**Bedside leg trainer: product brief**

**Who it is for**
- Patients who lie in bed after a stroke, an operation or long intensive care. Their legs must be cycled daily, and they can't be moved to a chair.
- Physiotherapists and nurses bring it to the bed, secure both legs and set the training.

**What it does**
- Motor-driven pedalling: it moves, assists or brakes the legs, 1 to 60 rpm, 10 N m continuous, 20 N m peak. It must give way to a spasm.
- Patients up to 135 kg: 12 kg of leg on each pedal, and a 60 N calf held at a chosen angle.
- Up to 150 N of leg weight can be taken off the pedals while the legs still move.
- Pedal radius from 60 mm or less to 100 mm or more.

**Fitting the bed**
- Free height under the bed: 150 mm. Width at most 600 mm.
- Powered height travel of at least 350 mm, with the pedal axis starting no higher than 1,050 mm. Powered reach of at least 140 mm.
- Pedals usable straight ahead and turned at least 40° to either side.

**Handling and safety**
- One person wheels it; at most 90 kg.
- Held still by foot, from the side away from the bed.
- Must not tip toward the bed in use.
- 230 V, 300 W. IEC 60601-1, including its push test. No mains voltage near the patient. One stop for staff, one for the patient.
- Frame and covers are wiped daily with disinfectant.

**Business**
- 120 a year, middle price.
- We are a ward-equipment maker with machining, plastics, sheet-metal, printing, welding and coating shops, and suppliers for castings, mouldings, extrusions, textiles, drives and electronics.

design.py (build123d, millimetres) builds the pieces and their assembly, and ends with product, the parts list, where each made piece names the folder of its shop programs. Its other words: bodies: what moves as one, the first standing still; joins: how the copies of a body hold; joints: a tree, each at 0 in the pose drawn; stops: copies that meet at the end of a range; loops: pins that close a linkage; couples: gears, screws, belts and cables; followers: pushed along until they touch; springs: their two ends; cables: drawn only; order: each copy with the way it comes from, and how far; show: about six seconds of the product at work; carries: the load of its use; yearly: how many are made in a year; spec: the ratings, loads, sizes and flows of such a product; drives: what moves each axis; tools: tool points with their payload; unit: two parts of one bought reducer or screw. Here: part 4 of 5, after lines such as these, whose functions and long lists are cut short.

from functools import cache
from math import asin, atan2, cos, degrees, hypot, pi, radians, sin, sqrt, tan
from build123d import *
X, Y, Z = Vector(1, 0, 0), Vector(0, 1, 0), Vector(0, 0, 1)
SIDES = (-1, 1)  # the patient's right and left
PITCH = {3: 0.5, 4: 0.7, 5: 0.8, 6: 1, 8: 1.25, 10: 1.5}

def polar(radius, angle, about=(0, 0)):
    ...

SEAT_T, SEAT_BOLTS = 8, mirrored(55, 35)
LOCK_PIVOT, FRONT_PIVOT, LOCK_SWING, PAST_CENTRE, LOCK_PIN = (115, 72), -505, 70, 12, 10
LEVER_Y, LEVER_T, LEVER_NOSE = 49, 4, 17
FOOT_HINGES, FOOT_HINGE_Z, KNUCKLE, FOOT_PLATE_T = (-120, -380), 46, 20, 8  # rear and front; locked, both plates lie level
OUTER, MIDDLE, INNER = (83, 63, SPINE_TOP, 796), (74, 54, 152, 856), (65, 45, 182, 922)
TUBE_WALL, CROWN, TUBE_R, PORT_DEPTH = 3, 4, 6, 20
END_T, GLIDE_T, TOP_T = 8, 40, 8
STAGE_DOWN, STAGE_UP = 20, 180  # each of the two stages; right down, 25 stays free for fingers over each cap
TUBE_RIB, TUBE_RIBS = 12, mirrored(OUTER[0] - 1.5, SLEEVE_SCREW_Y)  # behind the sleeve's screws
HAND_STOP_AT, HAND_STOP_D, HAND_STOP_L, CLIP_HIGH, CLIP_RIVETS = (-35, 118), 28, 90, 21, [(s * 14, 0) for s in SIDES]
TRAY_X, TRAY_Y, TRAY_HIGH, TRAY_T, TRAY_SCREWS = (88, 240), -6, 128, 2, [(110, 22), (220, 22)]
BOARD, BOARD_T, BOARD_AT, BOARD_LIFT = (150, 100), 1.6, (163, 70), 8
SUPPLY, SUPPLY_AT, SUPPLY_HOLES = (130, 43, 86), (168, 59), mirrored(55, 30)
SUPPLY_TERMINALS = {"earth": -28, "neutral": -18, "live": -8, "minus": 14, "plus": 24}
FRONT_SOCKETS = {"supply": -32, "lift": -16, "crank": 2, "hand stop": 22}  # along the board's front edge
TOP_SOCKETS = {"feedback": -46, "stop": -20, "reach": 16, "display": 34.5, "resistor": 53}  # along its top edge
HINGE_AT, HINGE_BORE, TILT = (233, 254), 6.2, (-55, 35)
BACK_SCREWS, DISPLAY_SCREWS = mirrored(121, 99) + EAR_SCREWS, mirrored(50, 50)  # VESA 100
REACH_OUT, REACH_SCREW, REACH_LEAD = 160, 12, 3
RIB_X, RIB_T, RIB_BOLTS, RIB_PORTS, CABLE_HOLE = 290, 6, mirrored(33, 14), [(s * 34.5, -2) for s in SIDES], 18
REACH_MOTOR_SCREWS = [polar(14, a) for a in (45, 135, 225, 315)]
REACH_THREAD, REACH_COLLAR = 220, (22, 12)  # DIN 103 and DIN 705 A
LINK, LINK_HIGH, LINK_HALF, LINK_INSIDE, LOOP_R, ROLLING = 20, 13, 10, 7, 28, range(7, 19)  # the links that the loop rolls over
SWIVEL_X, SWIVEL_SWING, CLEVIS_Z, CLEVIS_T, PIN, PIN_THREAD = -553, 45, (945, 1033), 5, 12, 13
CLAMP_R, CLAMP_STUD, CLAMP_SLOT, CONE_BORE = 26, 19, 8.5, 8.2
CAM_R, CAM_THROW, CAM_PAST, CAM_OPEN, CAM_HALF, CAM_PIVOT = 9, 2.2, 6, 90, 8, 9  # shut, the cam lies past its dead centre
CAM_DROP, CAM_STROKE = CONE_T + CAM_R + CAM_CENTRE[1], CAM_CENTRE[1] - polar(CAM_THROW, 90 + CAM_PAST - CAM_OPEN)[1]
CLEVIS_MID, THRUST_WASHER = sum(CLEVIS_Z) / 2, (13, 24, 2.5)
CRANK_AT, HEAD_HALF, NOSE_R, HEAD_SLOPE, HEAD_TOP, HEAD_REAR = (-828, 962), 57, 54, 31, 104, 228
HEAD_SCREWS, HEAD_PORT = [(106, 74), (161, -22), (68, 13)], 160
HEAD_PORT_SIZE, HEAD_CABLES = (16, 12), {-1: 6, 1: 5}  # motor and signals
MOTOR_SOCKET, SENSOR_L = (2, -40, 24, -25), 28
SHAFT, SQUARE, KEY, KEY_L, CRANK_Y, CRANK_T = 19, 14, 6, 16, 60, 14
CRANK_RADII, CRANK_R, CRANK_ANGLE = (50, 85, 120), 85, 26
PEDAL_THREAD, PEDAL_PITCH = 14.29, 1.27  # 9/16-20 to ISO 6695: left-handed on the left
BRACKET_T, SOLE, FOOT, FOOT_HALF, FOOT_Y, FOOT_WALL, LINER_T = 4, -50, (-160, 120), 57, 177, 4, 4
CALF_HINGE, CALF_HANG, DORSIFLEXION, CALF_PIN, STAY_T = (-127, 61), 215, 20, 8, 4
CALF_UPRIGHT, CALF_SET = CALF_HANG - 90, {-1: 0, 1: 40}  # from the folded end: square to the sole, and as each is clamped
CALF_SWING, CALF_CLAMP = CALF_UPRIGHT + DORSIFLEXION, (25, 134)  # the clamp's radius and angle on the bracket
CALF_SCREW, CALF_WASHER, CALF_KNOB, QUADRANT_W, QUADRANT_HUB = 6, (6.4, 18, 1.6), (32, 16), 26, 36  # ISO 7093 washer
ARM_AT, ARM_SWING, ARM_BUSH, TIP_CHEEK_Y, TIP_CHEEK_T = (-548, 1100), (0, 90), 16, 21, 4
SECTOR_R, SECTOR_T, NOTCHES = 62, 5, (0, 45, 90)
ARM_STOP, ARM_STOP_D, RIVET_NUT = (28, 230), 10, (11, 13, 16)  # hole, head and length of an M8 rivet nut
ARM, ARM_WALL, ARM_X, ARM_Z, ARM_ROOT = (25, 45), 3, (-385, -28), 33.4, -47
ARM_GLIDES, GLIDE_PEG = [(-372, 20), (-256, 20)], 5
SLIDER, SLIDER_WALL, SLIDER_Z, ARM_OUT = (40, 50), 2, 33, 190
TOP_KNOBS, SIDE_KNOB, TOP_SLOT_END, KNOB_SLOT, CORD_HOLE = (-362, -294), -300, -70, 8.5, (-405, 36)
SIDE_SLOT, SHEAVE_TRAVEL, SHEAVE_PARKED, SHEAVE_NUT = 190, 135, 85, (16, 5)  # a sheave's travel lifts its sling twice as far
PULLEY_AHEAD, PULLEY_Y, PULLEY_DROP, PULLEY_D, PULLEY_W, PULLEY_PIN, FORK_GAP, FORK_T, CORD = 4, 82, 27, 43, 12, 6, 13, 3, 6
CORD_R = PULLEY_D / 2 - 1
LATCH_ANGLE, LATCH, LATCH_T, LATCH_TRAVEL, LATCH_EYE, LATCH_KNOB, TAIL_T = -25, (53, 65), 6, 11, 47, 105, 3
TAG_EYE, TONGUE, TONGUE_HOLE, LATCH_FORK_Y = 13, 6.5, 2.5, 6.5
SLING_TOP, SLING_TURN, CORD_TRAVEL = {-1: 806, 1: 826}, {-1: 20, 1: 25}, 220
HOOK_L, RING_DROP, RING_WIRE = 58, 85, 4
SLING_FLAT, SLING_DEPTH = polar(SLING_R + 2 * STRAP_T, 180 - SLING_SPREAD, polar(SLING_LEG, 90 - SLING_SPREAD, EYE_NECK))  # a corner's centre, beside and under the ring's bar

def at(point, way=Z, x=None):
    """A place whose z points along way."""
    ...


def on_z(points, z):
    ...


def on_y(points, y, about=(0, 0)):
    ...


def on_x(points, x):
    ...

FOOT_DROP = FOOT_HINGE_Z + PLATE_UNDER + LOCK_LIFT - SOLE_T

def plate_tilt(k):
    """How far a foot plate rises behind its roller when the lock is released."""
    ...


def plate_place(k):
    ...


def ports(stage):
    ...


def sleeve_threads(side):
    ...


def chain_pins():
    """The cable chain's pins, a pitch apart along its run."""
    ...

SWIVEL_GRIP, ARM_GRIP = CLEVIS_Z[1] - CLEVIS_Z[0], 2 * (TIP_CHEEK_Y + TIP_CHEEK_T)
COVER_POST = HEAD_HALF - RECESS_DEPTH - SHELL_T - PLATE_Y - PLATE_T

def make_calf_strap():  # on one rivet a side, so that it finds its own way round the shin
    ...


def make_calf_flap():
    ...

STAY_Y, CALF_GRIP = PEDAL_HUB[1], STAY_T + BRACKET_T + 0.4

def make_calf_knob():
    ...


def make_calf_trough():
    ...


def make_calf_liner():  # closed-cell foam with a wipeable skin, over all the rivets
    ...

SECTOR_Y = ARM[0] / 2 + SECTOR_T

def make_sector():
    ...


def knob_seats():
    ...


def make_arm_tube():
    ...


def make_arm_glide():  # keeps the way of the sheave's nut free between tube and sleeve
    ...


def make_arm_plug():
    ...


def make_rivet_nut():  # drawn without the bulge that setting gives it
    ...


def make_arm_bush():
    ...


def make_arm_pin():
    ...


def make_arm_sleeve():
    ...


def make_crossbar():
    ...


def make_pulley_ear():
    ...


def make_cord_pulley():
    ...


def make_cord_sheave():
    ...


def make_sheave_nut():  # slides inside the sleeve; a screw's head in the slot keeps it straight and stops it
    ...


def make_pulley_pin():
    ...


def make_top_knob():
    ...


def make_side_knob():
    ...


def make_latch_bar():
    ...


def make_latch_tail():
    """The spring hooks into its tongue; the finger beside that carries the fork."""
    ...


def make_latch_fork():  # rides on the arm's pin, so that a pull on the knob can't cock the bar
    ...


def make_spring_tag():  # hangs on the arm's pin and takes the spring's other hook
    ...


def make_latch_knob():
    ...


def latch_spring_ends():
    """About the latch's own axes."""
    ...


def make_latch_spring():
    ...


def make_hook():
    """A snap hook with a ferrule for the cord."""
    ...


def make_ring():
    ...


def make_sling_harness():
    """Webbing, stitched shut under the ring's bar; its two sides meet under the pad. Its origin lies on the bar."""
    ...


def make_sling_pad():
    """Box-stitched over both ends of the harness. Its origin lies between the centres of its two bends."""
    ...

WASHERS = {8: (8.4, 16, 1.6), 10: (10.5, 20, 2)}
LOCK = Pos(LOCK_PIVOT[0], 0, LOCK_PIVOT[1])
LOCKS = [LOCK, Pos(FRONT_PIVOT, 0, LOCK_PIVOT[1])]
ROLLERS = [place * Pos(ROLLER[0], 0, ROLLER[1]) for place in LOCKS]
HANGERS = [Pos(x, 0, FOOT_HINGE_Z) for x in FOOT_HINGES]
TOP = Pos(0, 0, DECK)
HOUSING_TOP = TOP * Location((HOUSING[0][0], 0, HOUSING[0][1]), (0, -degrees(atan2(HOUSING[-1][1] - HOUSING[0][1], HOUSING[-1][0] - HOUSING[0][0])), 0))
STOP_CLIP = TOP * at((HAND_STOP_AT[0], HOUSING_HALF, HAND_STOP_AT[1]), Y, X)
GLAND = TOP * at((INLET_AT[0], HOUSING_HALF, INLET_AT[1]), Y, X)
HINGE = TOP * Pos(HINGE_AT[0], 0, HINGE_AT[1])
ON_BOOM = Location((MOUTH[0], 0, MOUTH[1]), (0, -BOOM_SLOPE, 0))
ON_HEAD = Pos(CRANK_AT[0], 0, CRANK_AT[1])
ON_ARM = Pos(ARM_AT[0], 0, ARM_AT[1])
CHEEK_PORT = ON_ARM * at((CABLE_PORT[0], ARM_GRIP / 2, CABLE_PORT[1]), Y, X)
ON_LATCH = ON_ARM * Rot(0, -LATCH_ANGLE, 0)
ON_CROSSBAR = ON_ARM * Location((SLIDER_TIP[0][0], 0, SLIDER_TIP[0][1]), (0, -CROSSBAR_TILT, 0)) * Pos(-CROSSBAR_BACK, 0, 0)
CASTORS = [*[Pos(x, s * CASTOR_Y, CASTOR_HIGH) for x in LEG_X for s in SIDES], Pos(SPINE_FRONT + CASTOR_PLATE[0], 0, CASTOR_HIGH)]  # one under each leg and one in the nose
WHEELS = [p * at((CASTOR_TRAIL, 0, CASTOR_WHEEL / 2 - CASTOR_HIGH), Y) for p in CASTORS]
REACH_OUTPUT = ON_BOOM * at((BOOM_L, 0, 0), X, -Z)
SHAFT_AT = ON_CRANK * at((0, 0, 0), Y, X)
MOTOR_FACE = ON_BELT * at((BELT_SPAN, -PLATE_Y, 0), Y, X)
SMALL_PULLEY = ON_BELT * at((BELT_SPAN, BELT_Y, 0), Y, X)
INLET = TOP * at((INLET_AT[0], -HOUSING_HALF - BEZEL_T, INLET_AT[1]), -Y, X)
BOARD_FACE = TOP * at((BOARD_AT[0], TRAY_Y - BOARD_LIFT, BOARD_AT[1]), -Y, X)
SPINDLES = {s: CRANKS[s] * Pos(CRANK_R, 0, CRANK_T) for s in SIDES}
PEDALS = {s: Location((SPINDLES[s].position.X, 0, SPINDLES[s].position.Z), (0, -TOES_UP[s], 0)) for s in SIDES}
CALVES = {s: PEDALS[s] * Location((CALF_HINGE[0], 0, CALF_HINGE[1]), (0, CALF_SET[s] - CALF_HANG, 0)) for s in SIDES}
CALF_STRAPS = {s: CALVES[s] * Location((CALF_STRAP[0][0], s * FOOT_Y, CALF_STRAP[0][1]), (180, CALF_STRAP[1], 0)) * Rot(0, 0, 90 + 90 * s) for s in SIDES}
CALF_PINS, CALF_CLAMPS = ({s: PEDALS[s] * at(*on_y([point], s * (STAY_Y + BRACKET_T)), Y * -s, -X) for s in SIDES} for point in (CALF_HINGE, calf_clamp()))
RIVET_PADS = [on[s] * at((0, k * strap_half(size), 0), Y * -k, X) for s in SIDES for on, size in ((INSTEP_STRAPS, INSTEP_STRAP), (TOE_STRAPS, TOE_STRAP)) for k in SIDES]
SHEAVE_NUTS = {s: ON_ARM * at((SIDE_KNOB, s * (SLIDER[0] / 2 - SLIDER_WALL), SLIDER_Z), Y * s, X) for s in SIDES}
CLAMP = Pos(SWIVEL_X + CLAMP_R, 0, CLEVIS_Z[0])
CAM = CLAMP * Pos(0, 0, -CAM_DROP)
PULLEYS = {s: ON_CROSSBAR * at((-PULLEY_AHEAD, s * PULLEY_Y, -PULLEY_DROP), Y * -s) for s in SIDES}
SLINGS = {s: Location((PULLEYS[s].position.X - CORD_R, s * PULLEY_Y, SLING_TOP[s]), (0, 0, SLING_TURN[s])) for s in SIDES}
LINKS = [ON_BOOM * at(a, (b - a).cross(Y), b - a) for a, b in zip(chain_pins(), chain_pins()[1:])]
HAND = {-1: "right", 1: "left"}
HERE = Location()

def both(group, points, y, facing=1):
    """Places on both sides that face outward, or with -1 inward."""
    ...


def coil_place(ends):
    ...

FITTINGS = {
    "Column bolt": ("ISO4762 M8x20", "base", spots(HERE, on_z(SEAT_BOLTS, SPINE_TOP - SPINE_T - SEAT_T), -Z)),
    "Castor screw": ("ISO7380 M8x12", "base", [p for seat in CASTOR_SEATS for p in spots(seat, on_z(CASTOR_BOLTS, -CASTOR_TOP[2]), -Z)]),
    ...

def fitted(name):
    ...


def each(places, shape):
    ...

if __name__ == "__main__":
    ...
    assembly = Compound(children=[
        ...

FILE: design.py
        *each([CALF_CLAMPS[s] * Pos(0, 0, BRACKET_T + STAY_T + CALF_WASHER[2]) for s in SIDES], make_calf_knob()),  # Calf knob
        *each([CALVES[s] * Pos(0, s * FOOT_Y, 0) for s in SIDES], make_calf_trough()),  # Calf trough
        *each([CALVES[s] * Pos(0, s * FOOT_Y, 0) for s in SIDES], make_calf_liner()),  # Calf liner
        *each(CALF_STRAPS, make_calf_strap()),  # Calf strap
        *each(CALF_STRAPS, make_calf_flap()),  # Calf flap
        *each([ON_ARM * Pos(0, y, 0) for y in (-SECTOR_Y, SECTOR_Y - SECTOR_T)], make_sector()),  # Sector
        ON_ARM * make_arm_tube(),  # Arm tube-1
        *each([ON_ARM, ON_ARM * Location((sum(ARM_X), 0, 0), (0, 0, 180))], make_arm_plug()),  # Arm plug
        *each(both(ON_ARM, ARM_GLIDES, ARM[0] / 2), make_arm_glide()),  # Arm glide
        *each([ON_ARM * seat for seat in knob_seats()], make_rivet_nut()),  # Rivet nut
        *each([ON_ARM * at((0, s * SECTOR_Y, 0), Y * -s) for s in SIDES], make_arm_bush()),  # Arm bush
        ON_ARM * at((0, -ARM_GRIP / 2, 0), Y) * make_arm_pin(),  # Arm pin-1
        ON_LATCH * make_latch_bar(),  # Latch bar-1
        ON_LATCH * Pos(0, 0, LATCH_T / 2) * make_latch_tail(),  # Latch tail-1
        ON_LATCH * Pos(LATCH_KNOB, 0, LATCH_T / 2 + TAIL_T) * make_latch_knob(),  # Latch knob-1
        ON_LATCH * Pos(0, LATCH_FORK_Y, 0) * make_latch_fork(),  # Latch fork-1
        ON_LATCH * at((0, 0, 0), latch_spring_ends()[1].cross(Y), latch_spring_ends()[1]) * make_spring_tag(),  # Spring tag-1
        ON_LATCH * coil_place(latch_spring_ends()) * make_latch_spring(),  # Latch spring-1
        ON_ARM * make_arm_sleeve(),  # Arm sleeve-1
        ON_CROSSBAR * make_crossbar(),  # Crossbar-1
        *each([ON_CROSSBAR * Pos(-PULLEY_AHEAD, s * PULLEY_Y + y, 0) for s in SIDES for y in (-FORK_GAP / 2 - FORK_T, FORK_GAP / 2)], make_pulley_ear()),  # Pulley ear
        *each(PULLEYS, make_cord_pulley()),  # Cord pulley
        *each([PULLEYS[s] * Pos(0, 0, -FORK_GAP / 2 - FORK_T) for s in SIDES], make_pulley_pin()),  # Pulley pin
        *each([ON_ARM * Pos(x, 0, SLIDER_Z + SLIDER[1] / 2) for x in TOP_KNOBS], make_top_knob()),  # Top knob
        *each(both(ON_ARM, [(SIDE_KNOB, SLIDER_Z)], SLIDER[0] / 2 + PULLEY_W / 2), make_cord_sheave()),  # Cord sheave
        *each(both(ON_ARM, [(SIDE_KNOB, SLIDER_Z)], SLIDER[0] / 2 + PULLEY_W + WASHERS[8][2]), make_side_knob()),  # Side knob
        *each(SHEAVE_NUTS, make_sheave_nut()),  # Sheave nut
        *each(SLINGS, make_hook()),  # Hook
        *each(SLINGS, make_ring()),  # Sling ring
        *each([SLINGS[s] * Pos(0, 0, -RING_DROP) for s in SIDES], make_sling_harness()),  # Sling harness
        *each([SLINGS[s] * Pos(0, 0, -RING_DROP - SLING_DEPTH) for s in SIDES], make_sling_pad()),  # Sling pad
        *fitted("Column bolt"),  # Column bolt
        *fitted("Castor screw"),  # Castor screw
        *fitted("Ballast washer"),  # Ballast washer
        *fitted("Ballast bolt"),  # Ballast bolt
        *fitted("Sleeve screw"),  # Sleeve screw
        *fitted("Peg screw"),  # Peg screw
        *fitted("Lock clip"),  # Lock clip
        *fitted("Roller clip"),  # Roller clip
        *fitted("Knuckle clip"),  # Knuckle clip
        *fitted("Foot nut"),  # Foot nut
        *fitted("Top plate screw"),  # Top plate screw
        *fitted("Frame washer"),  # Frame washer
        *fitted("Frame bolt"),  # Frame bolt
        *fitted("Earth screw"),  # Earth screw
        *fitted("Tray nut"),  # Tray nut
        *fitted("Tray screw"),  # Tray screw
        *fitted("Board standoff"),  # Board standoff
        *fitted("Board screw"),  # Board screw
        *fitted("Supply screw"),  # Supply screw
        *fitted("Resistor screw"),  # Resistor screw
        *fitted("Clip rivet"),  # Clip rivet
        *fitted("Handle nut"),  # Handle nut
        *fitted("Handle screw"),  # Handle screw
        *fitted("Housing nut"),  # Housing nut
        *fitted("Housing screw"),  # Housing screw
        *fitted("Bridge nut"),  # Bridge nut
        *fitted("Bridge screw"),  # Bridge screw
        *fitted("Post screw"),  # Post screw
        *fitted("Hinge screw"),  # Hinge screw
        *fitted("Hinge nut"),  # Hinge nut
        *fitted("Tilt stop"),  # Tilt stop
        *fitted("Back screw"),  # Back screw
        *fitted("Display screw"),  # Display screw
        *fitted("Motor plate screw"),  # Motor plate screw
        *fitted("Reach motor screw"),  # Reach motor screw
        *fitted("Collar screw"),  # Collar screw
        *fitted("Carrier screw"),  # Carrier screw
        *fitted("Reach nut screw"),  # Reach nut screw
        *fitted("Bush screw"),  # Bush screw
        *fitted("Socket nut screw"),  # Socket nut screw
        *fitted("Socket screw"),  # Socket screw
        *fitted("Chain seat screw"),  # Chain seat screw
        *fitted("Chain tip screw"),  # Chain tip screw
        *fitted("Clevis screw"),  # Clevis screw
        *fitted("Swivel washer"),  # Swivel washer
        *fitted("Swivel nut"),  # Swivel nut
        *fitted("Thrust washer"),  # Thrust washer
        *fitted("Block screw"),  # Block screw
        *fitted("Ear screw"),  # Ear screw
        *fitted("Neck screw"),  # Neck screw
        *fitted("Bearing housing screw"),  # Bearing housing screw
        *fitted("Crank motor screw"),  # Crank motor screw
        *fitted("Index nut"),  # Index nut
        *fitted("Pulley set screw"),  # Pulley set screw
        *fitted("Head shell screw"),  # Head shell screw
        *fitted("Crank screw"),  # Crank screw
        *fitted("Pedal clip"),  # Pedal clip
        *fitted("Pedal hub screw"),  # Pedal hub screw
        *fitted("Sole screw"),  # Sole screw
        *fitted("Strap rivet"),  # Strap rivet
        *fitted("Calf clip"),  # Calf clip
        *fitted("Calf screw"),  # Calf screw
        *fitted("Trough rivet"),  # Trough rivet
        *fitted("Calf rivet"),  # Calf rivet
        *fitted("Arm washer"),  # Arm washer
        *fitted("Arm nut"),  # Arm nut
        *fitted("Arm stop"),  # Arm stop
        *fitted("Sleeve stop"),  # Sleeve stop
        *fitted("Sheave peg"),  # Sheave peg
        *fitted("Sheave washer"),  # Sheave washer
        *fitted("Latch screw"),  # Latch screw
        *fitted("Latch knob screw"),  # Latch knob screw
        *fitted("Pulley clip"),  # Pulley clip
    ])


# The product

def copies(name, *numbers):
    """Copies of one piece: those with these numbers, or all of them if it is a fitting, else the first."""
    return [f"{name}-{k}" for k in numbers or range(1, len(FITTINGS[name][2]) + 1 if name in FITTINGS else 2)]


def one(*names):
    return [name if name[-1].isdigit() else f"{name}-1" for name in names]


def made(material, finish, *names, **more):
    return {name: {"folder": name.lower().replace(" ", "_"), "material": material, "finish": finish, **more} for name in names}


def bought(what, finish, grams, **more):
    return {"bought": what, "finish": finish, "grams": grams, **more}


def female(m, points, way, depth, pitch=None):
    return [{"male": False, "d": m, "pitch": pitch or PITCH[m], "from": list(p), "to": list(Vector(p) + way * depth)} for p in points]


def male(m, z0, z1, pitch=None):
    return [{"male": True, "d": m, "pitch": pitch or PITCH[m], "from": [0, 0, z0], "to": [0, 0, z1]}]


def left_handed(threads):
    return [{**thread, "left": True} for thread in threads]


def put(names, way, travel, **more):
    return {"put": one(*names.split(", ")) if isinstance(names, str) and names[0] != "@" else [names] if isinstance(names, str) else names, "from": list(way), "travel": travel, **more}


def led(name, *moves):
    return {"put": [name] if name[0] == "@" else one(name), "path": [list(move) for move in moves]}


def laid(name, how):
    return {"put": one(name), "in_place": how}


def group(name, first, *steps):
    return {"group": name, "steps": [{"put": one(*first.split(", "))}, *steps]}


def way_of(place, axis=Z):
    return (place * Location(axis)).position - place.position


def fit(name, *numbers, axis=Z):
    """Steps that bring in a fitting's copies, those from one side together."""
    size, _, places = FITTINGS[name]
    travel, steps = 12 + (float(size.split("x")[1]) if "x" in size else 8), {}
    for k in numbers or range(1, len(places) + 1):
        steps.setdefault(tuple(round(v, 6) + 0 for v in way_of(places[k - 1], axis)), []).append(f"{name}-{k}")
    return [put(names, way, travel) for way, names in steps.items()]


def pairs(first, others, how):
    return [[one(first)[0], other, how] for other in others]


def hinge(name, on, moves, place, axis=Y, **more):
    return {"name": name, "type": "hinge", "on": on, "moves": moves, "at": list(place.position), "axis": list(axis), **more}


def slide(name, on, moves, place, axis, travel, **more):
    return {"name": name, "type": "slide", "on": on, "moves": moves, "at": list(place.position), "axis": list(axis), "range": travel, **more}


def link_body(k):
    return "top" if k < ROLLING.start else f"chain link {k}" if k in ROLLING else "chain run"


def stop(joint, value, *between):
    return {"joint": joint, "at": value, "between": one(*between)}


BLUE, WHITE, COLUMN_GREY, BLACK = "#1f6b9a paint", "#ecebee paint", "#d9d6d6 paint", "black plastic"
STEEL, STRONG_STEEL, SHAFT_STEEL, TURNING_STEEL = "mild steel S235", "structural steel S355", "steel C45", "free-cutting steel 11SMnPb30"
ALLOY, ACETAL = "aluminium 6061-T6", "acetal (POM)"
CASTOR = "swivel castor 50 mm, polyurethane on ball bearings, two-hole top plate, 100 kg"
LEVELLING_FOOT = "levelling foot 30, M10, with bonded rubber sole, 3 kN"
COLUMN = "three-stage lifting column actuator with gear motor 24 V 100 W, telescopic lead screw, brake, limit switches and Hall encoder: 400 stroke, 1600 N, 1000 N m"
REACH_MOTOR = "spindle drive: planetary gear motor 24 V 25 W, 1.3 N m at 120 rpm, with thrust bearing, limit switches, Hall encoder, integral lead screw Tr12x3 x 220 and flanged bronze nut"
CAM_LEVER = "cam clamping lever with M8 stud, 2 mm stroke, 3 kN"
CRANK_MOTOR = "brushless gear motor 24 V 100 W, 13:1 planetary, with Hall sensors and encoder"
INLET_NAME = "IEC 60320 C14 inlet module 250 V 6 A with line filter, T3.15A fuses and double-pole rocker switch"
STOP_NAME = "emergency stop button 22 mm, latching, 2 NC, 24 V 3 A"
CORD_NAME = "mains cord 3 x 0.75 mm2, 250 V, CEE 7/7 plug to angled C13"
CABLE_CHAIN = "cable chain 10 x 14 inside, R28, pitch 20, with snap-open bars and end brackets"
CRANK_THREADS = female(PEDAL_THREAD, [(r, 0, CRANK_T) for r in CRANK_RADII], -Z, CRANK_T, PEDAL_PITCH)
LOCK_ENDS, FOOT_PLATES, LOCK_SPRINGS = ("rear", "front"), one("Rear foot plate", "Front foot plate"), one("Lock spring", "Front lock spring")
FORWARD, UP_BOOM = way_of(ON_BOOM, -X), way_of(ON_BOOM)

pieces = {
    **made(STEEL, BLUE, "Spine", "Rear plate", "Bulkhead", "Nose", "Leg", "Castor plate", "Seat plate", "Sleeve half", "Lock bracket", "Foot hanger", "Lock lever", "Socket plate",
           "Tip flange", "Tip cheek right", "Tip cheek left", "Foot bracket right", "Foot bracket left", "Sector", "Arm tube", "Arm sleeve", "Pulley ear", "Latch tail",
           "Latch fork", "Inlet bezel"),
    **made(STRONG_STEEL, BLUE, "Tip socket", "Upper ear", "Lower ear", "Calf stay right", "Calf stay left", "Crossbar", "Latch bar"),
    **made(STEEL, WHITE, "Frame floor", "Frame cheek", "Front rib", "Rear rib", "Chain seat"),
    **made(STRONG_STEEL, WHITE, "Boom tube", "Boom slide"),
    **made(STEEL, "zinc steel", "Top plate", "Post bridge", "Motor plate", "Socket nut", "Drive plate", "Far plate", "Ballast", "Lock link", "Lock tie", "Foot knuckle", "Spring bar",
           "Sheave nut", "Spring tag"),
    **made(STRONG_STEEL, "zinc steel", "Rear foot plate", "Front foot plate"),
    **made(TURNING_STEEL, "zinc steel", "Lock pin", "Roller pin", "Knuckle pin", "Calf pin", "Pulley pin", "Clamp cone"),
    **made(SHAFT_STEEL, "zinc steel", "Swivel pin", "Arm pin", "Crankshaft"),
    **made("alloy steel 42CrMo4", "zinc steel", "Pedal spindle", threads=male(PEDAL_THREAD, -13, -2.5, PEDAL_PITCH)),
    **made("alloy steel 42CrMo4", "zinc steel", "Pedal spindle left", threads=left_handed(male(PEDAL_THREAD, -13, -2.5, PEDAL_PITCH))),
    **made("aluminium 7075-T6", "black anodised aluminium", "Crank", threads=CRANK_THREADS),
    **made("aluminium 7075-T6", "black anodised aluminium", "Crank left", threads=left_handed(CRANK_THREADS)),
    **made(ALLOY, "aluminium", "Lock bar", "Foot peg", "Handle spacer", "Nut carrier", "Neck", "Bearing housing", "Crank collar", "Crank sleeve", "Pedal hub"),
    **made(ALLOY, BLUE, "Swivel block"),
    **made(ALLOY, "black paint", "Screen post"),
    **made("aluminium 5052-H32", BLUE, "Screen back"),
    **made("aluminium 5052-H32", "aluminium", "Tray"),
    **made("aluminium 5052-H32", "black anodised aluminium", "Crank guard"),
    **made("phenolic laminate", BLACK, "Friction disc"),
    **made("phosphor bronze", "bronze", "Arm bush"),
    **made(ACETAL, "white plastic", "Glide ring", "Lock roller"),
    **made(ACETAL, BLACK, "Cord pulley", "Cord sheave"),
    **made("PA12", "#e6e6ea plastic", "Boom bush"),
    **made("PA12", BLUE, "Screen case"),
    **made("ABS V0", "#f0eff3 plastic", "Housing shell right", "Housing shell left", "Head shell right", "Head shell left"),
    **made("ABS", BLACK, "Foot shell", "Calf trough"),
    **made("foam", "black foam", "Sole liner", "Calf liner", "Rivet pad"),
    **made("fabric", "black fabric", "Instep strap", "Instep flap", "Toe strap", "Toe flap", "Calf strap", "Calf flap", "Sling harness", "Sling pad"),
    **made("spring steel", "steel", "Lock spring", "Front lock spring", "Latch spring"),
    **made("FR4", "green plastic", "Controller board"),
    "Castor stem": bought(CASTOR, "zinc steel", 110),
    "Castor fork": bought(CASTOR, "zinc steel", 90),
    "Castor wheel": bought(CASTOR, "dark grey rubber", 40),
    "Floor foot": bought(LEVELLING_FOOT, "zinc steel", 55, threads=male(10, 16 - FOOT_DROP, FOOT_PLATE_T + 3)),
    "Floor grip": bought(LEVELLING_FOOT, "black rubber", 5, material="rubber NR"),
    "Outer tube": bought(COLUMN, COLUMN_GREY, 4300, threads=female(8, on_z(SEAT_BOLTS, OUTER[2]), Z, END_T)
                         + [t for s in SIDES for t in female(4, sleeve_threads(s), X * -s, OUTER[0] - TUBE_RIBS[-1][0] + TUBE_RIB / 2)]),
    "Middle tube": bought(COLUMN, COLUMN_GREY, 4200),
    "Inner tube": bought(COLUMN, COLUMN_GREY, 4000, threads=female(6, on_z(ports(INNER), INNER[3]), -Z, PORT_DEPTH)),
    "Outer cap": bought(COLUMN, "white plastic", 70),
    "Middle cap": bought(COLUMN, "white plastic", 60),
    "Cable bush": bought("slit rubber cable bush, 15 bore, for an 18 hole", "black rubber", 1, material="rubber EPDM"),
    "Disc spring": bought("disc spring DIN 2093 A 12.5 x 6.2 x 0.7, 670 N", "blackened steel", 0.5),
    "Hinge washer": bought("large washer ISO 7093 M6", "zinc steel", 3),
    "Earth washer": bought("toothed lock washer DIN 6798 A 4.3", "zinc steel", 0.2),
    "Crank washer": bought("large washer ISO 7093 M8", "zinc steel", 6),
    "Reach motor": bought(REACH_MOTOR, "dark grey paint", 420, threads=female(3, on_z(REACH_MOTOR_SCREWS, RIB_T), Z, 7)),
    "Reach spindle": bought(REACH_MOTOR, "steel", 190),
    "Reach nut": bought(REACH_MOTOR, "bronze", 60),
    "Reach collar": bought("shaft collar DIN 705 A 12", "zinc steel", 24, threads=female(6, [(REACH_COLLAR[0] / 2, 0, REACH_COLLAR[1] / 2)], -X, (REACH_COLLAR[0] - REACH_SCREW) / 2)),
    "Crank motor": bought(CRANK_MOTOR, "dark grey paint", 1150, threads=female(5, on_z([polar(20, a) for a in (45, 135, 225, 315)], 0), Z, 10)),
    "Crank motor shaft": bought(CRANK_MOTOR, "steel", 40),
    "Index sensor": bought("Hall M8 proximity sensor 5 to 30 V, NPN, with lead and keyed plug", "steel", 8, threads=male(8, 0, 24, 1)),
    "Index magnet": {"bought": "MAGNET 6x3"},
    "Large pulley": bought("timing pulley 5MGT for a 20 belt, 54 teeth, bore 19 with keyway", "aluminium", 310),
    "Small pulley": bought("timing pulley 5MGT for a 20 belt, 18 teeth, bore 12 with keyway, flanged", "aluminium", 30, threads=female(4, [(13, 0, 0)], -X, 7)),
    "Belt": bought("timing belt GT3 475-5MGT-20", "black rubber", 39),
    "Key": bought("parallel key DIN 6885 A 6x6x16", "steel", 4),
    "Motor key": bought("parallel key DIN 6885 A 4x4x14", "steel", 2),
    "Head grommet": bought("split rubber grommet for a 5 and a 6 mm cable", "black rubber", 3, material="rubber EPDM"),
    "Cover post": bought("hexagon standoff M4 x 20, male and female", "zinc steel", 7, threads=male(4, 0, -5) + female(4, [(0, 0, COVER_POST)], -Z, 9)),
    "Crank bearing outer": {"bought": "BEARING 6004"},
    "Crank bearing inner": {"bought": "BEARING 6004"},
    "Pedal bearing outer": {"bought": "BEARING 6001"},
    "Pedal bearing inner": {"bought": "BEARING 6001"},
    "Power supply": bought("medical power supply 230 V to 24 V, 200 W without a fan and 300 W peak, enclosed, 2 x MOPP", "aluminium", 560, threads=female(3, on_y(SUPPLY_HOLES, 0), Y, 6)),
    "Brake resistor": bought("aluminium-clad resistor HS100, 4.7 ohm 100 W, with 90 C thermostat", "gold", 120),
    "Earth tag": bought("ring terminal M4, 1.5 mm2", "brass", 1),
    "Inlet": bought(INLET_NAME, BLACK, 55),
    "Rocker": bought(INLET_NAME, "#8c1c28 plastic", 1),
    "Cord plug": bought(CORD_NAME, BLACK, 30),
    "Wall plug": bought("CEE 7/7 plug 250 V 16 A of the mains cord", BLACK, 50),
    "Stop button": bought(STOP_NAME, "red plastic", 45, threads=male(22, 0, -16, 1.5)),
    "Stop button nut": bought("panel nut M22 x 1.5", BLACK, 3, threads=female(22, [(0, 0, 0)], Z, 6, 1.5)),
    "Hand stop": bought("hand-held patient stop button, latching, 2 NC, 24 V 1 A, on a 2 m coiled four-core cord", "red plastic", 60),
    "Hand stop clip": bought("spring clip for a 28 mm grip", BLACK, 6, material="acetal (POM)"),
    "Cord gland": bought("cable gland M12 x 1.5", BLACK, 4, threads=male(12, 0, -9, 1.5)),
    "Gland nut": bought("gland nut M12 x 1.5", BLACK, 1, threads=female(12, [(0, 0, 0)], Z, 5, 1.5)),
    "Seam strip": bought("self-adhesive rubber strip 20 x 2", "#d9d6d6 rubber", 13, material="rubber EPDM"),
    "Display": bought("10.4 inch open-frame touch panel computer 24 V 12 W, VESA 100", "#8d9294 plastic", 950, threads=female(4, on_x(DISPLAY_SCREWS, 0), -X, 8)),
    "Handle": bought("bow handle, 120 between M6 bolts", BLACK, 95),
    "Chain anchor": bought(CABLE_CHAIN, BLACK, 13),
    "Chain run": bought(CABLE_CHAIN, BLACK, 45),
    "Chain link": bought(CABLE_CHAIN, BLACK, 1.5),
    "Chain end": bought(CABLE_CHAIN, BLACK, 6),
    "Cam stud": bought(CAM_LEVER, "zinc steel", 19, threads=male(8, CAM_DROP + CLEVIS_T, CAM_DROP + CLAMP_STUD)),
    "Cam lever": bought(CAM_LEVER, "#77726f paint", 60),
    "Calf washer": bought("large washer ISO 7093 M6", "zinc steel", 3),
    "Calf knob": bought("star knob 32 with M6 brass bush, tapped through", BLACK, 12, threads=female(CALF_SCREW, [(0, 0, 0)], Z, CALF_KNOB[1])),
    "Top knob": bought("star knob 50, M8 x 18", BLACK, 37, threads=male(8, 0, -18)),
    "Side knob": bought("star knob 50, M8 x 20", BLACK, 38, threads=male(8, 0, -20)),
    "Latch knob": bought("knob 26 with M5 brass insert", BLACK, 12, threads=female(5, [(0, 0, 0)], Z, 10)),
    "Arm plug": bought("rubber plug for 25 x 45 x 3 tube", "black rubber", 10, material="rubber EPDM"),
    "Arm glide": bought("push-in nylon glide 8, for a 5 hole", "white plastic", 0.4, material="PA6"),
    "Rivet nut": bought("countersunk rivet nut M8, 11 x 16", "zinc steel", 5, threads=female(8, [(0, 0, 0)], -Z, RIVET_NUT[2])),
    "Hook": bought("snap hook for 6 mm cord", "stainless steel", 25),
    "Sling ring": bought("welded D-ring 38 x 4", "stainless steel", 12),
    **{name: {"bought": size} for name, (size, _, _) in FITTINGS.items()},
}
for name in ("Hinge screw", "Housing screw", "Head shell screw", "Sleeve screw", "Clevis screw"):
    pieces[name]["finish"] = "zinc steel"
for name in ("Strap rivet", "Trough rivet", "Calf rivet"):
    pieces[name] = bought(f"flat double-cap rivet {FITTINGS[name][0].split()[1]}", "black steel", 0.6, set=True)
pieces["Arm stop"]["finish"] = BLUE  # only its flush ends are painted

bodies = {
    "base": [],
    **{f"castor {k}": copies("Castor fork", k) for k, _ in enumerate(CASTORS, 1)},
    **{f"wheel {k}": copies("Castor wheel", k) for k, _ in enumerate(CASTORS, 1)},
    "lock": one("Lock lever-1", "Lock lever-2", "Lock bar", "Foot peg-1", "Foot peg-2"),
    "lock ties": [c for name in ("Lock tie", "Roller pin") for c in copies(name, 1, 2)],
    **{f"{HAND[s]} lock link": copies("Lock link", k) for k, s in enumerate(SIDES, 1)},
    **{f"{end} roller": copies("Lock roller", k) for k, end in enumerate(LOCK_ENDS, 1)},
    **{f"{end} feet": one(FOOT_PLATES[k - 1], f"Foot knuckle-{k}", f"Spring bar-{k}", *copies("Floor foot", 2 * k - 1, 2 * k), *copies("Floor grip", 2 * k - 1, 2 * k))
       for k, end in enumerate(LOCK_ENDS, 1)},
    "middle": one("Middle tube", "Middle cap"),
    "top": one("Inner tube", "Top plate", "Frame floor", "Seam strip", "Hand stop", "Hand stop clip", "Cord gland", "Gland nut",
               "Frame cheek-1", "Frame cheek-2", "Front rib", "Rear rib", "Boom tube", "Chain seat", "Tray", "Controller board", "Power supply", "Brake resistor", "Earth tag",
               "Housing shell right", "Housing shell left", *copies("Handle spacer", 1, 2, 3, 4), "Handle-1", "Handle-2", "Inlet bezel", "Inlet", "Rocker", "Cord plug", "Stop button",
               "Stop button nut", "Post bridge", "Screen post", "Boom bush", "Reach motor", "Motor plate", "Chain anchor", *copies("Cable bush", 1, 2, 3),
               "Earth washer", *[c for name in ("Friction disc", "Hinge washer", "Disc spring") for c in copies(name, 1, 2)]),
    **{link_body(k): copies("Chain link", n) for n, k in enumerate(ROLLING, 1)},
    "chain run": one("Chain run"),
    "screen": one("Screen case", "Screen back", "Display"),
    "reach spindle": one("Reach spindle", "Reach collar"),
    "boom": one("Boom slide", "Chain end", "Glide ring", "Nut carrier", "Reach nut", "Tip socket", "Tip flange", "Tip cheek right", "Tip cheek left", "Swivel block", "Cam stud", "Arm pin",
                "Socket plate", "Socket nut", "Cable bush-4", "Spring tag"),
    "clamp": one("Cam lever"),
    "clamp cone": one("Clamp cone"),
    "head": one("Upper ear", "Lower ear", "Swivel pin", "Neck", "Drive plate", "Far plate", "Bearing housing", *copies("Crank bearing outer", 1, 2), "Index sensor", "Crank motor", "Belt",
                *copies("Cover post", *range(1, 7)), "Head grommet", "Head shell right", "Head shell left"),
    "motor shaft": one("Crank motor shaft", "Motor key", "Small pulley"),
    "crank": one("Crankshaft", *copies("Crank bearing inner", 1, 2), "Key", "Large pulley", "Index magnet", "Crank collar", "Crank sleeve", "Crank", "Crank left", "Pedal spindle",
                 "Pedal spindle left", *copies("Pedal bearing inner", 1, 2, 3, 4), *copies("Crank washer", 1, 2), *copies("Crank guard", 1, 2)),
    "arm": one("Arm tube", *copies("Arm glide", 1, 2, 3, 4), *[c for name in ("Arm plug", "Sector", "Rivet nut", "Arm bush", "Top knob") for c in copies(name, 1, 2)]),
    "latch": one("Latch bar", "Latch tail", "Latch fork", "Latch knob"),
    "sleeve": one("Arm sleeve", "Crossbar", *copies("Pulley ear", 1, 2, 3, 4), *copies("Pulley pin", 1, 2)),
}
for k, s in enumerate(SIDES, 1):
    bodies[f"{HAND[s]} pedal"] = [*one(f"Foot bracket {HAND[s]}"), *copies("Pedal bearing outer", 2 * k - 1, 2 * k), *[f"Calf {name}-{k}" for name in ("pin", "washer", "knob")],
                                  *copies("Rivet pad", *range(4 * k - 3, 4 * k + 1)),
                                  *[f"{name}-{k}" for name in ("Pedal hub", "Foot shell", "Sole liner", "Instep strap", "Instep flap", "Toe strap", "Toe flap")]]
    bodies[f"{HAND[s]} calf rest"] = [*one(f"Calf stay {HAND[s]}"), *[f"Calf {name}-{k}" for name in ("trough", "liner", "strap", "flap")]]
    bodies[f"{HAND[s]} sheave"] = [f"{name}-{k}" for name in ("Sheave nut", "Cord sheave", "Side knob")]
    bodies[f"{HAND[s]} pulley"] = [f"Cord pulley-{k}"]
    bodies[f"{HAND[s]} sling"] = [f"{name}-{k}" for name in ("Hook", "Sling ring", "Sling harness", "Sling pad")]
bodies["boom"].append("Latch spring-1")
for name, (_, owners, places) in FITTINGS.items():
    owners = [owners] if isinstance(owners, str) else owners
    for k, copy in enumerate(copies(name)):
        bodies[owners[k * len(owners) // len(places)]].append(copy)

joins = [
    # MIG fillet welds; the seams that close the corners of the nose and of each leg are welded too
    *pairs("Spine", one("Rear plate", "Nose", "Seat plate", *[c for name in ("Lock bracket", "Foot hanger", "Bulkhead") for c in copies(name, 1, 2)], *copies("Leg", 1, 2, 3, 4)), "weld"),
    ["Bulkhead-1", "Castor plate-5", "weld"],
    *[[f"Leg-{k}", f"Castor plate-{k}", "weld"] for k in (1, 2, 3, 4)],
    *[join for k, plate in enumerate(FOOT_PLATES, 1) for join in pairs(plate, [f"Foot knuckle-{k}", f"Spring bar-{k}"], "weld")],
    ["Latch tail-1", "Latch fork-1", "weld"],
    *[join for k in (1, 2) for join in pairs(f"Frame cheek-{k}", one("Frame floor", "Front rib", "Rear rib"), "weld")],
    *pairs("Boom tube", one("Front rib", "Rear rib", "Chain seat"), "weld"),
    *pairs("Tip socket", one("Tip flange", "Tip cheek right", "Tip cheek left"), "weld"),
    *pairs("Tip flange", one("Tip cheek right", "Tip cheek left"), "weld"),
    *pairs("Socket plate", one("Tip socket", "Tip flange", "Tip cheek right", "Tip cheek left"), "weld"),
    *pairs("Arm tube", copies("Sector", 1, 2), "weld"),
    *pairs("Crossbar", one("Arm sleeve", *copies("Pulley ear", 1, 2, 3, 4)), "weld"),
    *pairs("Tray", copies("Board standoff") + copies("Tray nut"), "press"),
    *pairs("Frame cheek-1", copies("Handle nut", 1, 2) + copies("Housing nut", 1, 2, 3), "press"),
    *pairs("Frame cheek-2", copies("Handle nut", 3, 4) + copies("Housing nut", 4, 5, 6), "press"),
    *pairs("Post bridge", copies("Bridge nut"), "press"),
    ["Frame floor-1", "Cable bush-1", "press"],
    ["Tip cheek left-1", "Cable bush-4", "press"],
    *pairs("Front rib", copies("Cable bush", 2, 3), "press"),
    *pairs("Lock tie-2", copies("Roller pin", 1, 2), "press"),
    ["Tilt stop-1", "Screen post-1", "press"],
    *pairs("Arm stop", one("Tip cheek right", "Tip cheek left"), "press"),
    *pairs("Arm tube", copies("Rivet nut", 1, 2), "crimp"),
    *pairs("Arm tube", copies("Arm glide", 1, 2, 3, 4), "press"),
    *pairs("Arm tube", copies("Arm plug", 1, 2), "press"),
    ["Seam strip-1", "Housing shell right-1", "glue"],
    ["Hand stop clip-1", "Hand stop-1", "clamp"],
    *[[copy, "Housing shell left-1", "stake"] for copy in copies("Clip rivet")],
    ["Index magnet-1", "Large pulley-1", "glue"],
    ["Inlet-1", "Housing shell right-1", "snap"],
    *[[f"Strap rivet-{k + 1}", f"{'Toe' if k % 4 > 1 else 'Instep'} {'flap' if 4 <= k < 12 else 'strap'}-{k // 8 + 1}", "stake"] for k in range(16)],
    *[[f"Calf rivet-{k + 1}", f"Calf {'strap' if k % 2 else 'flap'}-{k // 2 + 1}", "stake"] for k in range(4)],
    *[[f"Rivet pad-{k + 1}", f"{'Toe' if k % 4 > 1 else 'Instep'} {'strap' if k % 2 else 'flap'}-{k // 4 + 1}", "glue"] for k in range(8)],
    *[[f"Calf liner-{k}", f"Calf trough-{k}", "glue"] for k in (1, 2)],
    *[[f"Trough rivet-{k + 1}", f"Calf stay {HAND[SIDES[k // 2]]}-1", "stake"] for k in range(4)],
    ["Cord plug-1", "Inlet-1", "press"],  # held by its contacts' friction
    *pairs("Crankshaft", copies("Crank bearing inner", 1, 2), "press"),
    *[[f"Pedal hub-{(k + 1) // 2}", f"Pedal bearing outer-{k}", "press"] for k in (1, 2, 3, 4)],
    *[join for k in (1, 2) for join in ([f"Arm bush-{k}", f"Sector-{k}", "press"], [f"Sole liner-{k}", f"Foot shell-{k}", "glue"], [f"Sling pad-{k}", f"Sling harness-{k}", "sew"],
                                        [f"Sling harness-{k}", f"Sling ring-{k}", "rests"],  # the webbing's eye is sewn shut round the ring
                                        [f"Sling ring-{k}", f"Hook-{k}", "linked"])],
]

# Each shock cord lies wholly on the sleeve. Its sheave sets the sling's height, up to twice its own travel; a leg or a hand stretches the cord from there, so its joint is free
# The arm is raised with its sleeve out, its slings up and its latch pulled. It latches level, at 45 and upright
SLINGS_UP = {f"{side} {name}": ratio * SHEAVE_PARKED for side in HAND.values() for name, ratio in (("sheave", 1), ("cord", -2))}
ARM_FREE = {"sleeve": ARM_OUT, **SLINGS_UP, "latch": LATCH_TRAVEL}
joints = [
    *[hinge(f"castor {k}", "base", f"castor {k}", p, Z) for k, p in enumerate(CASTORS, 1)],
    *[hinge(f"wheel {k}", f"castor {k}", f"wheel {k}", p) for k, p in enumerate(WHEELS, 1)],
    hinge("floor lock", "base", "lock", LOCK, range=[0, LOCK_SWING]),
    hinge("lock ties", "lock", "lock ties", ROLLERS[0]),
    *[hinge(f"{HAND[s]} lock link", "base", f"{HAND[s]} lock link", LOCKS[1] * Pos(0, s * LEVER_Y, 0)) for s in SIDES],
    *[hinge(f"{end} roller", "lock ties", f"{end} roller", place) for end, place in zip(LOCK_ENDS, ROLLERS)],
    *[hinge(f"{end} feet", "base", f"{end} feet", HANGERS[k], way_of(plate_place(k), Y), range=[0, plate_tilt(k) + 0.5]) for k, end in enumerate(LOCK_ENDS)],
    slide("middle stage", "base", "middle", Pos(0, 0, OUTER[3]), Z, [-STAGE_DOWN, STAGE_UP]),
    slide("lift", "middle", "top", Pos(0, 0, MIDDLE[3]), Z, [-STAGE_DOWN, STAGE_UP]),
    hinge("screen", "top", "screen", HINGE, range=list(TILT), holds_by=["Friction disc-2", "Screen case-1"]),
    slide("reach", "top", "boom", ON_BOOM, FORWARD, [0, REACH_OUT]),
    hinge("reach spindle", "top", "reach spindle", REACH_OUTPUT, FORWARD),
    *[hinge(link_body(k), link_body(k - 1), link_body(k), LINKS[k - 1], range=[-45, 2 if k == ROLLING.start else 45], limp=True) for k in (*ROLLING, ROLLING.stop)],
    hinge("swivel", "boom", "head", Pos(SWIVEL_X, 0, CLEVIS_MID), Z, range=[-SWIVEL_SWING, SWIVEL_SWING], holds_by=["Clamp cone-1", "Lower ear-1"],
          after={**ARM_FREE, "arm": NOTCHES[1], "swivel clamp": CAM_OPEN}),
    hinge("swivel clamp", "boom", "clamp", CAM, range=[0, CAM_OPEN], holds_by=["Cam lever-1", "Clamp cone-1"]),
    slide("clamp cone", "boom", "clamp cone", CLAMP, -Z, [-0.05, CAM_STROKE + 0.05]),
    hinge("crank", "head", "crank", ON_HEAD),
    hinge("motor shaft", "head", "motor shaft", MOTOR_FACE),
    slide("latch", "boom", "latch", ON_LATCH * Pos(LATCH[0], 0, 0), way_of(ON_LATCH, X), [0, LATCH_TRAVEL]),
    hinge("arm", "boom", "arm", ON_ARM, range=list(ARM_SWING), after=ARM_FREE, holds_by=["Latch bar-1", "Sector-1"]),
    slide("sleeve", "arm", "sleeve", ON_ARM * Pos(SIDE_KNOB, 0, SLIDER_Z), -X, [0, ARM_OUT], holds_by=["Top knob-1", "Arm sleeve-1"],
          after={"right cord": CORD_TRAVEL, "left cord": CORD_TRAVEL}),
]
stops = [
    stop("floor lock", 0, "Lock lever", "Spine"), stop("floor lock", LOCK_SWING, "Lock lever", "Rear plate"),
    stop("reach", 0, "Reach nut", "Reach spindle"), stop("reach", REACH_OUT, "Nut carrier", "Reach collar"),
    *[stop("screen", end, "Screen case", "Tilt stop") for end in TILT],
    *[stop("swivel", s * SWIVEL_SWING, "Cam stud", "Lower ear") for s in SIDES], *[stop("swivel clamp", end, "Cam lever", "Cam stud") for end in (0, CAM_OPEN)],
    *[stop("latch", end, "Latch bar", "Tip cheek right") for end in (0, LATCH_TRAVEL)],
    *[stop("arm", end, "Sector-2", "Arm stop") for end in ARM_SWING],
    stop("sleeve", 0, "Arm sleeve", "Top knob"), stop("sleeve", ARM_OUT, "Arm sleeve", "Sleeve stop"),
]
for k, s in enumerate(SIDES, 1):
    side, calf_range = HAND[s], [-CALF_SET[s], CALF_SWING - CALF_SET[s]]
    joints += [
        hinge(f"{side} pedal", "crank", f"{side} pedal", SPINDLES[s], holds_by="load", after={"sleeve": ARM_OUT}),
        hinge(f"{side} calf rest", f"{side} pedal", f"{side} calf rest", CALVES[s] * Pos(0, s * STAY_Y, 0), range=calf_range,
              holds_by=[f"Calf washer-{k}", f"Calf stay {side}-1"], after={"sleeve": ARM_OUT}),
        hinge(f"{side} pulley", "sleeve", f"{side} pulley", PULLEYS[s]),
        slide(f"{side} sheave", "sleeve", f"{side} sheave", SHEAVE_NUTS[s], X, [0, SHEAVE_TRAVEL], holds_by=[f"Sheave nut-{k}", "Arm sleeve-1"]),
        {"name": f"{side} cord", "type": "cord", "on": "sleeve", "moves": f"{side} sling", "at": [SLINGS[s].position.X, s * PULLEY_Y, PULLEYS[s].position.Z],
         "axis": [0, 0, -1], "range": [-2 * SHEAVE_TRAVEL, CORD_TRAVEL], "holds_by": "load", "after": {"sleeve": ARM_OUT}},
    ]
    stops += [*[stop(f"{side} calf rest", end, f"Calf stay {side}", f"Calf screw-{k}") for end in calf_range],
              stop(f"{side} sheave", 0, f"Side knob-{k}", "Arm sleeve"), stop(f"{side} sheave", SHEAVE_TRAVEL, f"Sheave peg-{k}", "Arm sleeve")]


def pedal_steps(k, s):
    side, out, up, back = HAND[s], Y * s, way_of(PEDALS[s]), way_of(CALVES[s])
    crank, spindle = ("Crank left", "Pedal spindle left") if s > 0 else ("Crank", "Pedal spindle")
    numbers = lambda count: range(count * (k - 1) + 1, count * k + 1)
    return [
        group(f"{side} hub", f"Pedal hub-{k}", *[put([f"Pedal bearing {ring}-{n}" for ring in ("outer", "inner")], way, 15) for n, way in zip(numbers(2), (-out, out))]),
        group(f"{side} shell", f"Foot shell-{k}", *[put(f"{name} {half}-{k}", up, 80) for name in ("Instep", "Toe") for half in ("strap", "flap")], *fit("Strap rivet", *numbers(8)),
              *[put(f"Rivet pad-{n}", way_of(RIVET_PADS[n - 1]), 10) for n in numbers(4)]),
        group(f"{side} trough", f"Calf stay {side}", put(f"Calf trough-{k}", -back, 80), *fit("Trough rivet", *numbers(2)), put(f"Calf strap-{k}", way_of(CALF_STRAPS[s]), 50),
              put(f"Calf flap-{k}", way_of(CALF_STRAPS[s]), 100), *fit("Calf rivet", *numbers(2)), put(f"Calf liner-{k}", way_of(CALVES[s], -X), 130)),
        group(f"{side} bracket", f"Foot bracket {side}", *fit("Calf screw", k)),
        group(f"{side} pedal", spindle, put(f"@{side} hub", out, 40), *fit("Pedal clip", k, axis=-X), put(f"@{side} bracket", out, 20), *fit("Pedal hub screw", *numbers(4)),
              put(f"@{side} trough", -out, 20), put(f"Calf pin-{k}", out, 20), *fit("Calf clip", k, axis=-X), put(f"Calf washer-{k}", -out, 20), put(f"Calf knob-{k}", -out, 20),
              put(f"@{side} shell", up + out * 0.3, 150), *fit("Sole screw", *numbers(4)), put(f"Sole liner-{k}", up, 110)),
        put(f"Crank guard-{k}", out, 25), put(crank, out, 25), put(f"Crank washer-{k}", out, 20), *fit("Crank screw", k), put(f"@{side} pedal", out, 30),
    ]


def feet_steps(k, end):
    up, feet = way_of(plate_place(k - 1)), (2 * k - 1, 2 * k)
    return [*[group(f"foot {n}", f"Floor foot-{n}, Floor grip-{n}", put(f"Foot nut-{n}", up, 20)) for n in feet],
            group(f"{end} feet", FOOT_PLATES[k - 1], put(f"Foot knuckle-{k}", up, 10), put(f"Spring bar-{k}", -up, 10), *[put(f"@foot {n}", -up, 20) for n in feet]),
            put(LOCK_SPRINGS[k - 1], -Z, 70), put(f"@{end} feet", -Z, 70), put(f"Knuckle pin-{k}", Y, 160), *fit("Knuckle clip", k, axis=-X)]


def castor_steps(k):
    """The fork is swung aside for the screw that lies over the wheel."""
    return [put([f"Castor {name}-{k}" for name in ("stem", "fork", "wheel")], -Z, 60), put(copies("Castor screw", 2 * k - 1, 2 * k), -Z, 14)]


def sling_steps(k, s):
    return [group(f"{HAND[s]} sling", f"Sling ring-{k}", laid(f"Sling harness-{k}", "threaded"), put(f"Sling pad-{k}", way_of(SLINGS[s], X), 160), laid(f"Hook-{k}", "opened")),
            put(f"@{HAND[s]} sling", -Z, 200)]


order = [
    {"put": ["Spine-1"]}, put("Seat plate", -Z, 100), put(copies("Lock bracket", 1, 2) + copies("Foot hanger", 1, 2), -Z, 100), put("Rear plate", X, 20),
    put(copies("Bulkhead", 1, 2), -Z, 100), put("Castor plate-5", -X, 10), put("Nose", -X, 70),
    *[step for k, s in enumerate(SIDES * 2, 1) for step in (group(f"leg {k}", f"Leg-{k}", put(f"Castor plate-{k}", -Z, 60)), put(f"@leg {k}", Y * s, 20))],
    put(copies("Lock lever", 1, 2), Z, 100), put(copies("Lock link", 1, 2), -Z, 70), put(copies("Lock pin", 1, 3), Y, 20), put(copies("Lock pin", 2, 4), -Y, 20), *fit("Lock clip", axis=-X),
    put("Lock bar", Z, 30), put("Foot peg-1", -Y, 10), put("Foot peg-2", Y, 10), *fit("Peg screw"),
    put("Outer tube, Outer cap, Middle tube, Middle cap, Inner tube", Z, 30), *fit("Column bolt"), put("Top plate", Z, 10), *fit("Top plate screw"),
    put("Ballast", -Z, 90), put(copies("Ballast washer"), -Z, 70), put(copies("Ballast bolt"), -Z, 100),
    put(copies("Lock roller", 1, 2), -Z, 60), *[step for k, end in enumerate(LOCK_ENDS, 1) for step in feet_steps(k, end)],
    *[led(f"Lock tie-{k}", Y * s * 17, -X * 15, -Z * 60) for k, s in enumerate(SIDES, 1)],
    *[led(f"Roller pin-{k}", Y * 162, -X * 22, -Z * 60) for k in (1, 2)], *fit("Roller clip", axis=-X),
    *[step for k, _ in enumerate(CASTORS, 1) for step in castor_steps(k)],
    put("Sleeve half-1", -Y, 80), put("Sleeve half-2", Y, 80), *fit("Sleeve screw"),
    group("frame", "Boom tube", put("Front rib", -UP_BOOM, 50), put("Rear rib", -FORWARD, 20), put("Chain seat", UP_BOOM, 10), put("Frame cheek-1", -Y, 10), put("Frame floor", -Z, 10),
          put("Frame cheek-2", Y, 10), *fit("Handle nut"), *fit("Housing nut"), put("Cable bush-1", Z, 15), put(copies("Cable bush", 2, 3), FORWARD, 15)),
    put("@frame", Z, 20), *fit("Frame washer"), *fit("Frame bolt"), put("Earth washer", Z, 10), put("Earth tag", Z, 10), *fit("Earth screw"), put("Brake resistor", Z, 10), *fit("Resistor screw"),
    group("nut carrier", "Nut carrier", put("Reach nut", -FORWARD, 25), *fit("Reach nut screw"), put("Glide ring", FORWARD, 40)),
    group("boom", "Reach motor, Reach spindle", put("Motor plate", FORWARD, 250), *fit("Reach motor screw"), put("@nut carrier", FORWARD, 230),
          put("Reach collar", FORWARD, 30), *fit("Collar screw"), put("Boom slide", FORWARD, 220), *fit("Carrier screw")),
    put("@boom", -FORWARD, 780), *fit("Motor plate screw"), put("Boom bush", FORWARD, 160), *fit("Bush screw"),
    group("tray", "Tray", *fit("Board standoff", axis=-Z), *fit("Tray nut"), put("Power supply", Y, 50), *fit("Supply screw"), put("Controller board", -Y, 10), *fit("Board screw")),
    put("@tray", X, 180), *fit("Tray screw"),
    group("post", "Post bridge", *fit("Bridge nut"), put("Screen post", Z, 10), *fit("Post screw")), put("@post", Z, 50), *fit("Bridge screw"),
    group("tip", "Tip socket", put("Tip flange", FORWARD, 10), put("Socket plate", -UP_BOOM, 20), put("Tip cheek right", -Y, 10), put("Tip cheek left", Y, 10),
          put("Cable bush-4", Y, 15)),
    put("Socket nut", FORWARD, 60), *fit("Socket nut screw"), put("@tip", FORWARD, 60), put(copies("Socket screw"), -UP_BOOM, 60),
    put("Chain anchor", UP_BOOM, 20), *fit("Chain seat screw"), put("Chain end", UP_BOOM, 130), *fit("Chain tip screw"),
    group("shaft", "Crankshaft", put("Crank bearing outer-1, Crank bearing inner-1", -Y, 70), put("Crank bearing outer-2, Crank bearing inner-2", Y, 70),
          put("Key", way_of(SHAFT_AT, X), 10)),
    group("drive plate", "Drive plate", put("Index sensor", -Y, 35), put("Index nut", Y, 30)),
    group("large pulley", "Large pulley", put("Index magnet", Y, 10)),
    group("head", "Neck", put("Upper ear", Z, 10), put("Lower ear", -Z, 10), *fit("Ear screw"),
          put("Far plate", Y, 10), *fit("Neck screw", 5, 6, 7, 8), put("Bearing housing", -Y, 10), put("@shaft", -Y, 100),
          put("@drive plate", -Y, 60), *fit("Neck screw", 1, 2, 3, 4), *fit("Bearing housing screw"),
          put("Crank motor, Crank motor shaft", Y, 80), *fit("Crank motor screw"),
          put("Motor key", way_of(SMALL_PULLEY, -X), 10), put("Small pulley", -Y, 25), *fit("Pulley set screw"), put("@large pulley", -Y, 60), laid("Belt", "wound"),
          put("Crank collar", -Y, 30), put("Crank sleeve", Y, 60),
          put(copies("Cover post", 1, 2, 3), -Y, 30), put(copies("Cover post", 4, 5, 6), Y, 30),
          put("Swivel block", X, 70), put("Thrust washer", Y, 40), put("Swivel pin", Z, 115), *fit("Swivel washer"), *fit("Swivel nut"), put("Clamp cone", -Z, 10),
          put("Cam stud, Cam lever", -Z, 30), *fit("Block screw")),
    put("@head", -X, 80), *fit("Clevis screw"), put("Head shell right", -Y, 80), put("Head grommet", Y, 30), put("Head shell left", Y, 80), *fit("Head shell screw"),
    group("left cover", "Housing shell left", put("Stop button", Y, 50), put("Stop button nut", -Y, 50), put("Cord gland", Y, 20), put("Gland nut", -Y, 20),
          put("Hand stop clip", Y, 10), *fit("Clip rivet")),
    group("right cover", "Housing shell right", put("Seam strip", way_of(HOUSING_TOP, -Z), 10)),
    put("@left cover", Y, 70), put("@right cover", -Y, 70), *fit("Housing screw"), put("Inlet bezel", -Y, 10), put("Inlet, Rocker", -Y, 40),
    put(copies("Handle spacer", 1, 2), -Y, 20), put(copies("Handle spacer", 3, 4), Y, 20), put("Handle-1", -Y, 10), put("Handle-2", Y, 10), *fit("Handle screw"),
    group("screen", "Screen back", put("Display", -X, 10), *fit("Display screw"), put("Screen case", -X, 70), *fit("Back screw")),
    put("@screen", Z, 50), put(copies("Friction disc", 1, 2), X, 40), *fit("Tilt stop"), put("Hinge washer-1", -Y, 10), *fit("Hinge screw"),
    put("Hinge washer-2", Y, 20), put("Disc spring-1", Y, 20), put("Disc spring-2", Y, 20), *fit("Hinge nut"),
    *[step for k, s in enumerate(SIDES, 1) for step in pedal_steps(k, s)],
    group("sleeve", "Arm sleeve", put("Crossbar", way_of(ON_CROSSBAR), 10), put(copies("Pulley ear", 1, 2, 3, 4), way_of(ON_CROSSBAR, -Z), 10),
          put(copies("Cord pulley", 1, 2), way_of(ON_CROSSBAR, -Z), 40),
          put("Pulley pin-1", -Y, 30), put("Pulley pin-2", Y, 30), *fit("Pulley clip", axis=-X), put(copies("Sheave nut", 1, 2), X, 270), *fit("Sheave peg"),
          put("Cord sheave-1", -Y, 10), put("Cord sheave-2", Y, 10), *fit("Sheave washer"), put("Side knob-1", -Y, 30), put("Side knob-2", Y, 30)),
    group("arm", "Arm tube", put("Sector-1", -Y, 10), put("Sector-2", Y, 10), put("Arm bush-1", -Y, 15), put("Arm bush-2", Y, 15),
          put(copies("Rivet nut", 1, 2), Z, 25), put(copies("Arm glide", 1, 2), -Y, 10), put(copies("Arm glide", 3, 4), Y, 10), put("Arm plug-1", X, 130), put("Arm plug-2", -X, 30)),
    put("@arm", Z, 130), put("Spring tag", Z, 80), put("Arm pin", -Y, 75), *fit("Arm washer"), *fit("Arm nut"), *fit("Arm stop"),
    group("latch tail", "Latch tail", put("Latch fork", way_of(ON_LATCH, -Z), 20), put("Latch knob", way_of(ON_LATCH), 10), *fit("Latch knob screw")),
    led("@latch tail", way_of(ON_LATCH, X) * 35, Z * 110), put("Latch bar", -Y, 60), *fit("Latch screw"), put("Latch spring", Z, 80),
    *[laid(f"Chain link-{n}", "opened") for n, _ in enumerate(ROLLING, 1)], laid("Chain run", "opened"),  # the links snap over each other's studs
    put("@sleeve", -X, 360), *fit("Sleeve stop"), put(copies("Top knob", 1, 2), Z, 25),
    *[step for k, s in enumerate(SIDES, 1) for step in sling_steps(k, s)],
    put("Hand stop", X, 60), put("Cord plug", -Y, 30), put("Wall plug", Z, 50),
]


def run(body, place, *points):
    """Points of a cable on one body; each may carry its direction."""
    return [[body, list((place * Pos(*p[:3])).position), *([list(way_of(place, Vector(p[3])))] if len(p) > 3 else [])] for p in points]


def cable(d, finish, *runs):
    return {"d": d, "finish": finish, "through": [point for points in runs for point in points]}


def sling_cord(s):
    """Shock cord from a knot inside the sleeve, round the sheave, over the pulley and down to the hook."""
    half, y = SLIDER[0] / 2, s * (SLIDER[0] / 2 + PULLEY_W / 2)
    pulley = Pos(PULLEYS[s].position)
    round_sheave = [(x, y, z) for x, z in (polar(CORD_R, a, (SIDE_KNOB, SLIDER_Z)) for a in (90, 45, 0, -45, -90))] + [(SIDE_KNOB - 20, y + s, SLIDER_Z - CORD_R)]
    over_pulley = [(x, 0, z) for x, z in (polar(CORD_R, a) for a in (95, 135, 180))]
    return cable(CORD, "white plastic", run("sleeve", ON_ARM, (CORD_HOLE[0], s * (half - 4), CORD_HOLE[1]), (CORD_HOLE[0] + 4, s * (half + 4), CORD_HOLE[1]),
                                            (CORD_HOLE[0] + 22, y, CORD_HOLE[1] + 3)),
                 run(f"{HAND[s]} sheave", ON_ARM, *round_sheave), run("sleeve", pulley, (30, -s * 8, CORD_R - 4), *over_pulley), run(f"{HAND[s]} sling", SLINGS[s], (0, 0, 0)))


def socket(name, aside=0):
    """A cable's start in its keyed plug on the controller board."""
    if name in FRONT_SOCKETS:
        return run("top", BOARD_FACE, (6 - BOARD[0] / 2, FRONT_SOCKETS[name], 6 + aside, -X))
    return run("top", BOARD_FACE, (TOP_SOCKETS[name] + aside, BOARD[1] / 2 - 6, 6, Y))


def terminal(name):
    """A wire's end in the power supply."""
    return run("top", TOP, (SUPPLY_AT[0] - SUPPLY[0] / 2, TRAY_Y + TRAY_T + 27, SUPPLY_AT[1] + SUPPLY_TERMINALS[name], X))


def inlet_tab(x, z):
    return run("top", INLET, (x, z, -32, -Z))


def housing(*points):
    return run("top", TOP, *points)


def hand_stop_cord(turns=26, radius=12, pitch=4.2):
    """From the board through the gland, then coiled; drawn out, it reaches the patient's hand."""
    coils = run("top", TOP * at((-72, 90, -4), (-1, 0, 3.5), Y), *[(*polar(radius, 60 * k), pitch * k / 6) for k in range(6 * turns + 1)])
    return cable(4, "black rubber", socket("hand stop"), housing((60, -16, 88), (20, 2, 82), (-22, 22, 58)), run("top", GLAND, (0, 0, -9, Z), (0, 0, 18, Z)),
                 housing((-32, 104, 22), (-50, 104, -2)), coils, housing((-118, 90, 112)), run("top", STOP_CLIP, (-HAND_STOP_L / 2, 0, CLIP_HIGH, X)))


def head_cable(s, start, end):
    """From the board through the front rib, the cable chain and the left cheek, in a slack loop to the crank motor."""
    d = HEAD_CABLES[s]
    y, last = s * (6.2 - d / 2), chain_pins()[-1]
    to_chain = run("top", ON_BOOM, (RIB_X + 3, *RIB_PORTS[s > 0], -X), (262, s * 33, 2), (245, s * 28, 17), (244, s * 20, 33), (256, s * 10, 44), (278, y, 47.6, X))
    links = [point for k, place in enumerate(LINKS, 1) if k in ROLLING or k % 2 for point in run(link_body(k), place, (LINK / 2, y, 0, X))]
    loop = run("boom", HERE, (-512, 56 + 4 * s, 1078 + 3 * s), (-560, 60 + 4 * s, 1122 + 3 * s)) + run("head", HERE, (-630, 54, 1146 + 3 * s),
        (-674 - 3 * s, 40, 1136 + 2 * s), (-686 - 3 * s, 20, 1104))
    return cable(d, "black rubber", start, to_chain, links, run("boom", ON_BOOM, (last.X - 4, y, last.Z, -X)), run("boom", CHEEK_PORT, (y, 0, -2)), loop,
                 run("head", ON_HEAD, (HEAD_PORT - 3.2 * s, 0, HEAD_TOP)), run("head", MOTOR_FACE, (end, MOTOR_SOCKET[1], 29)))
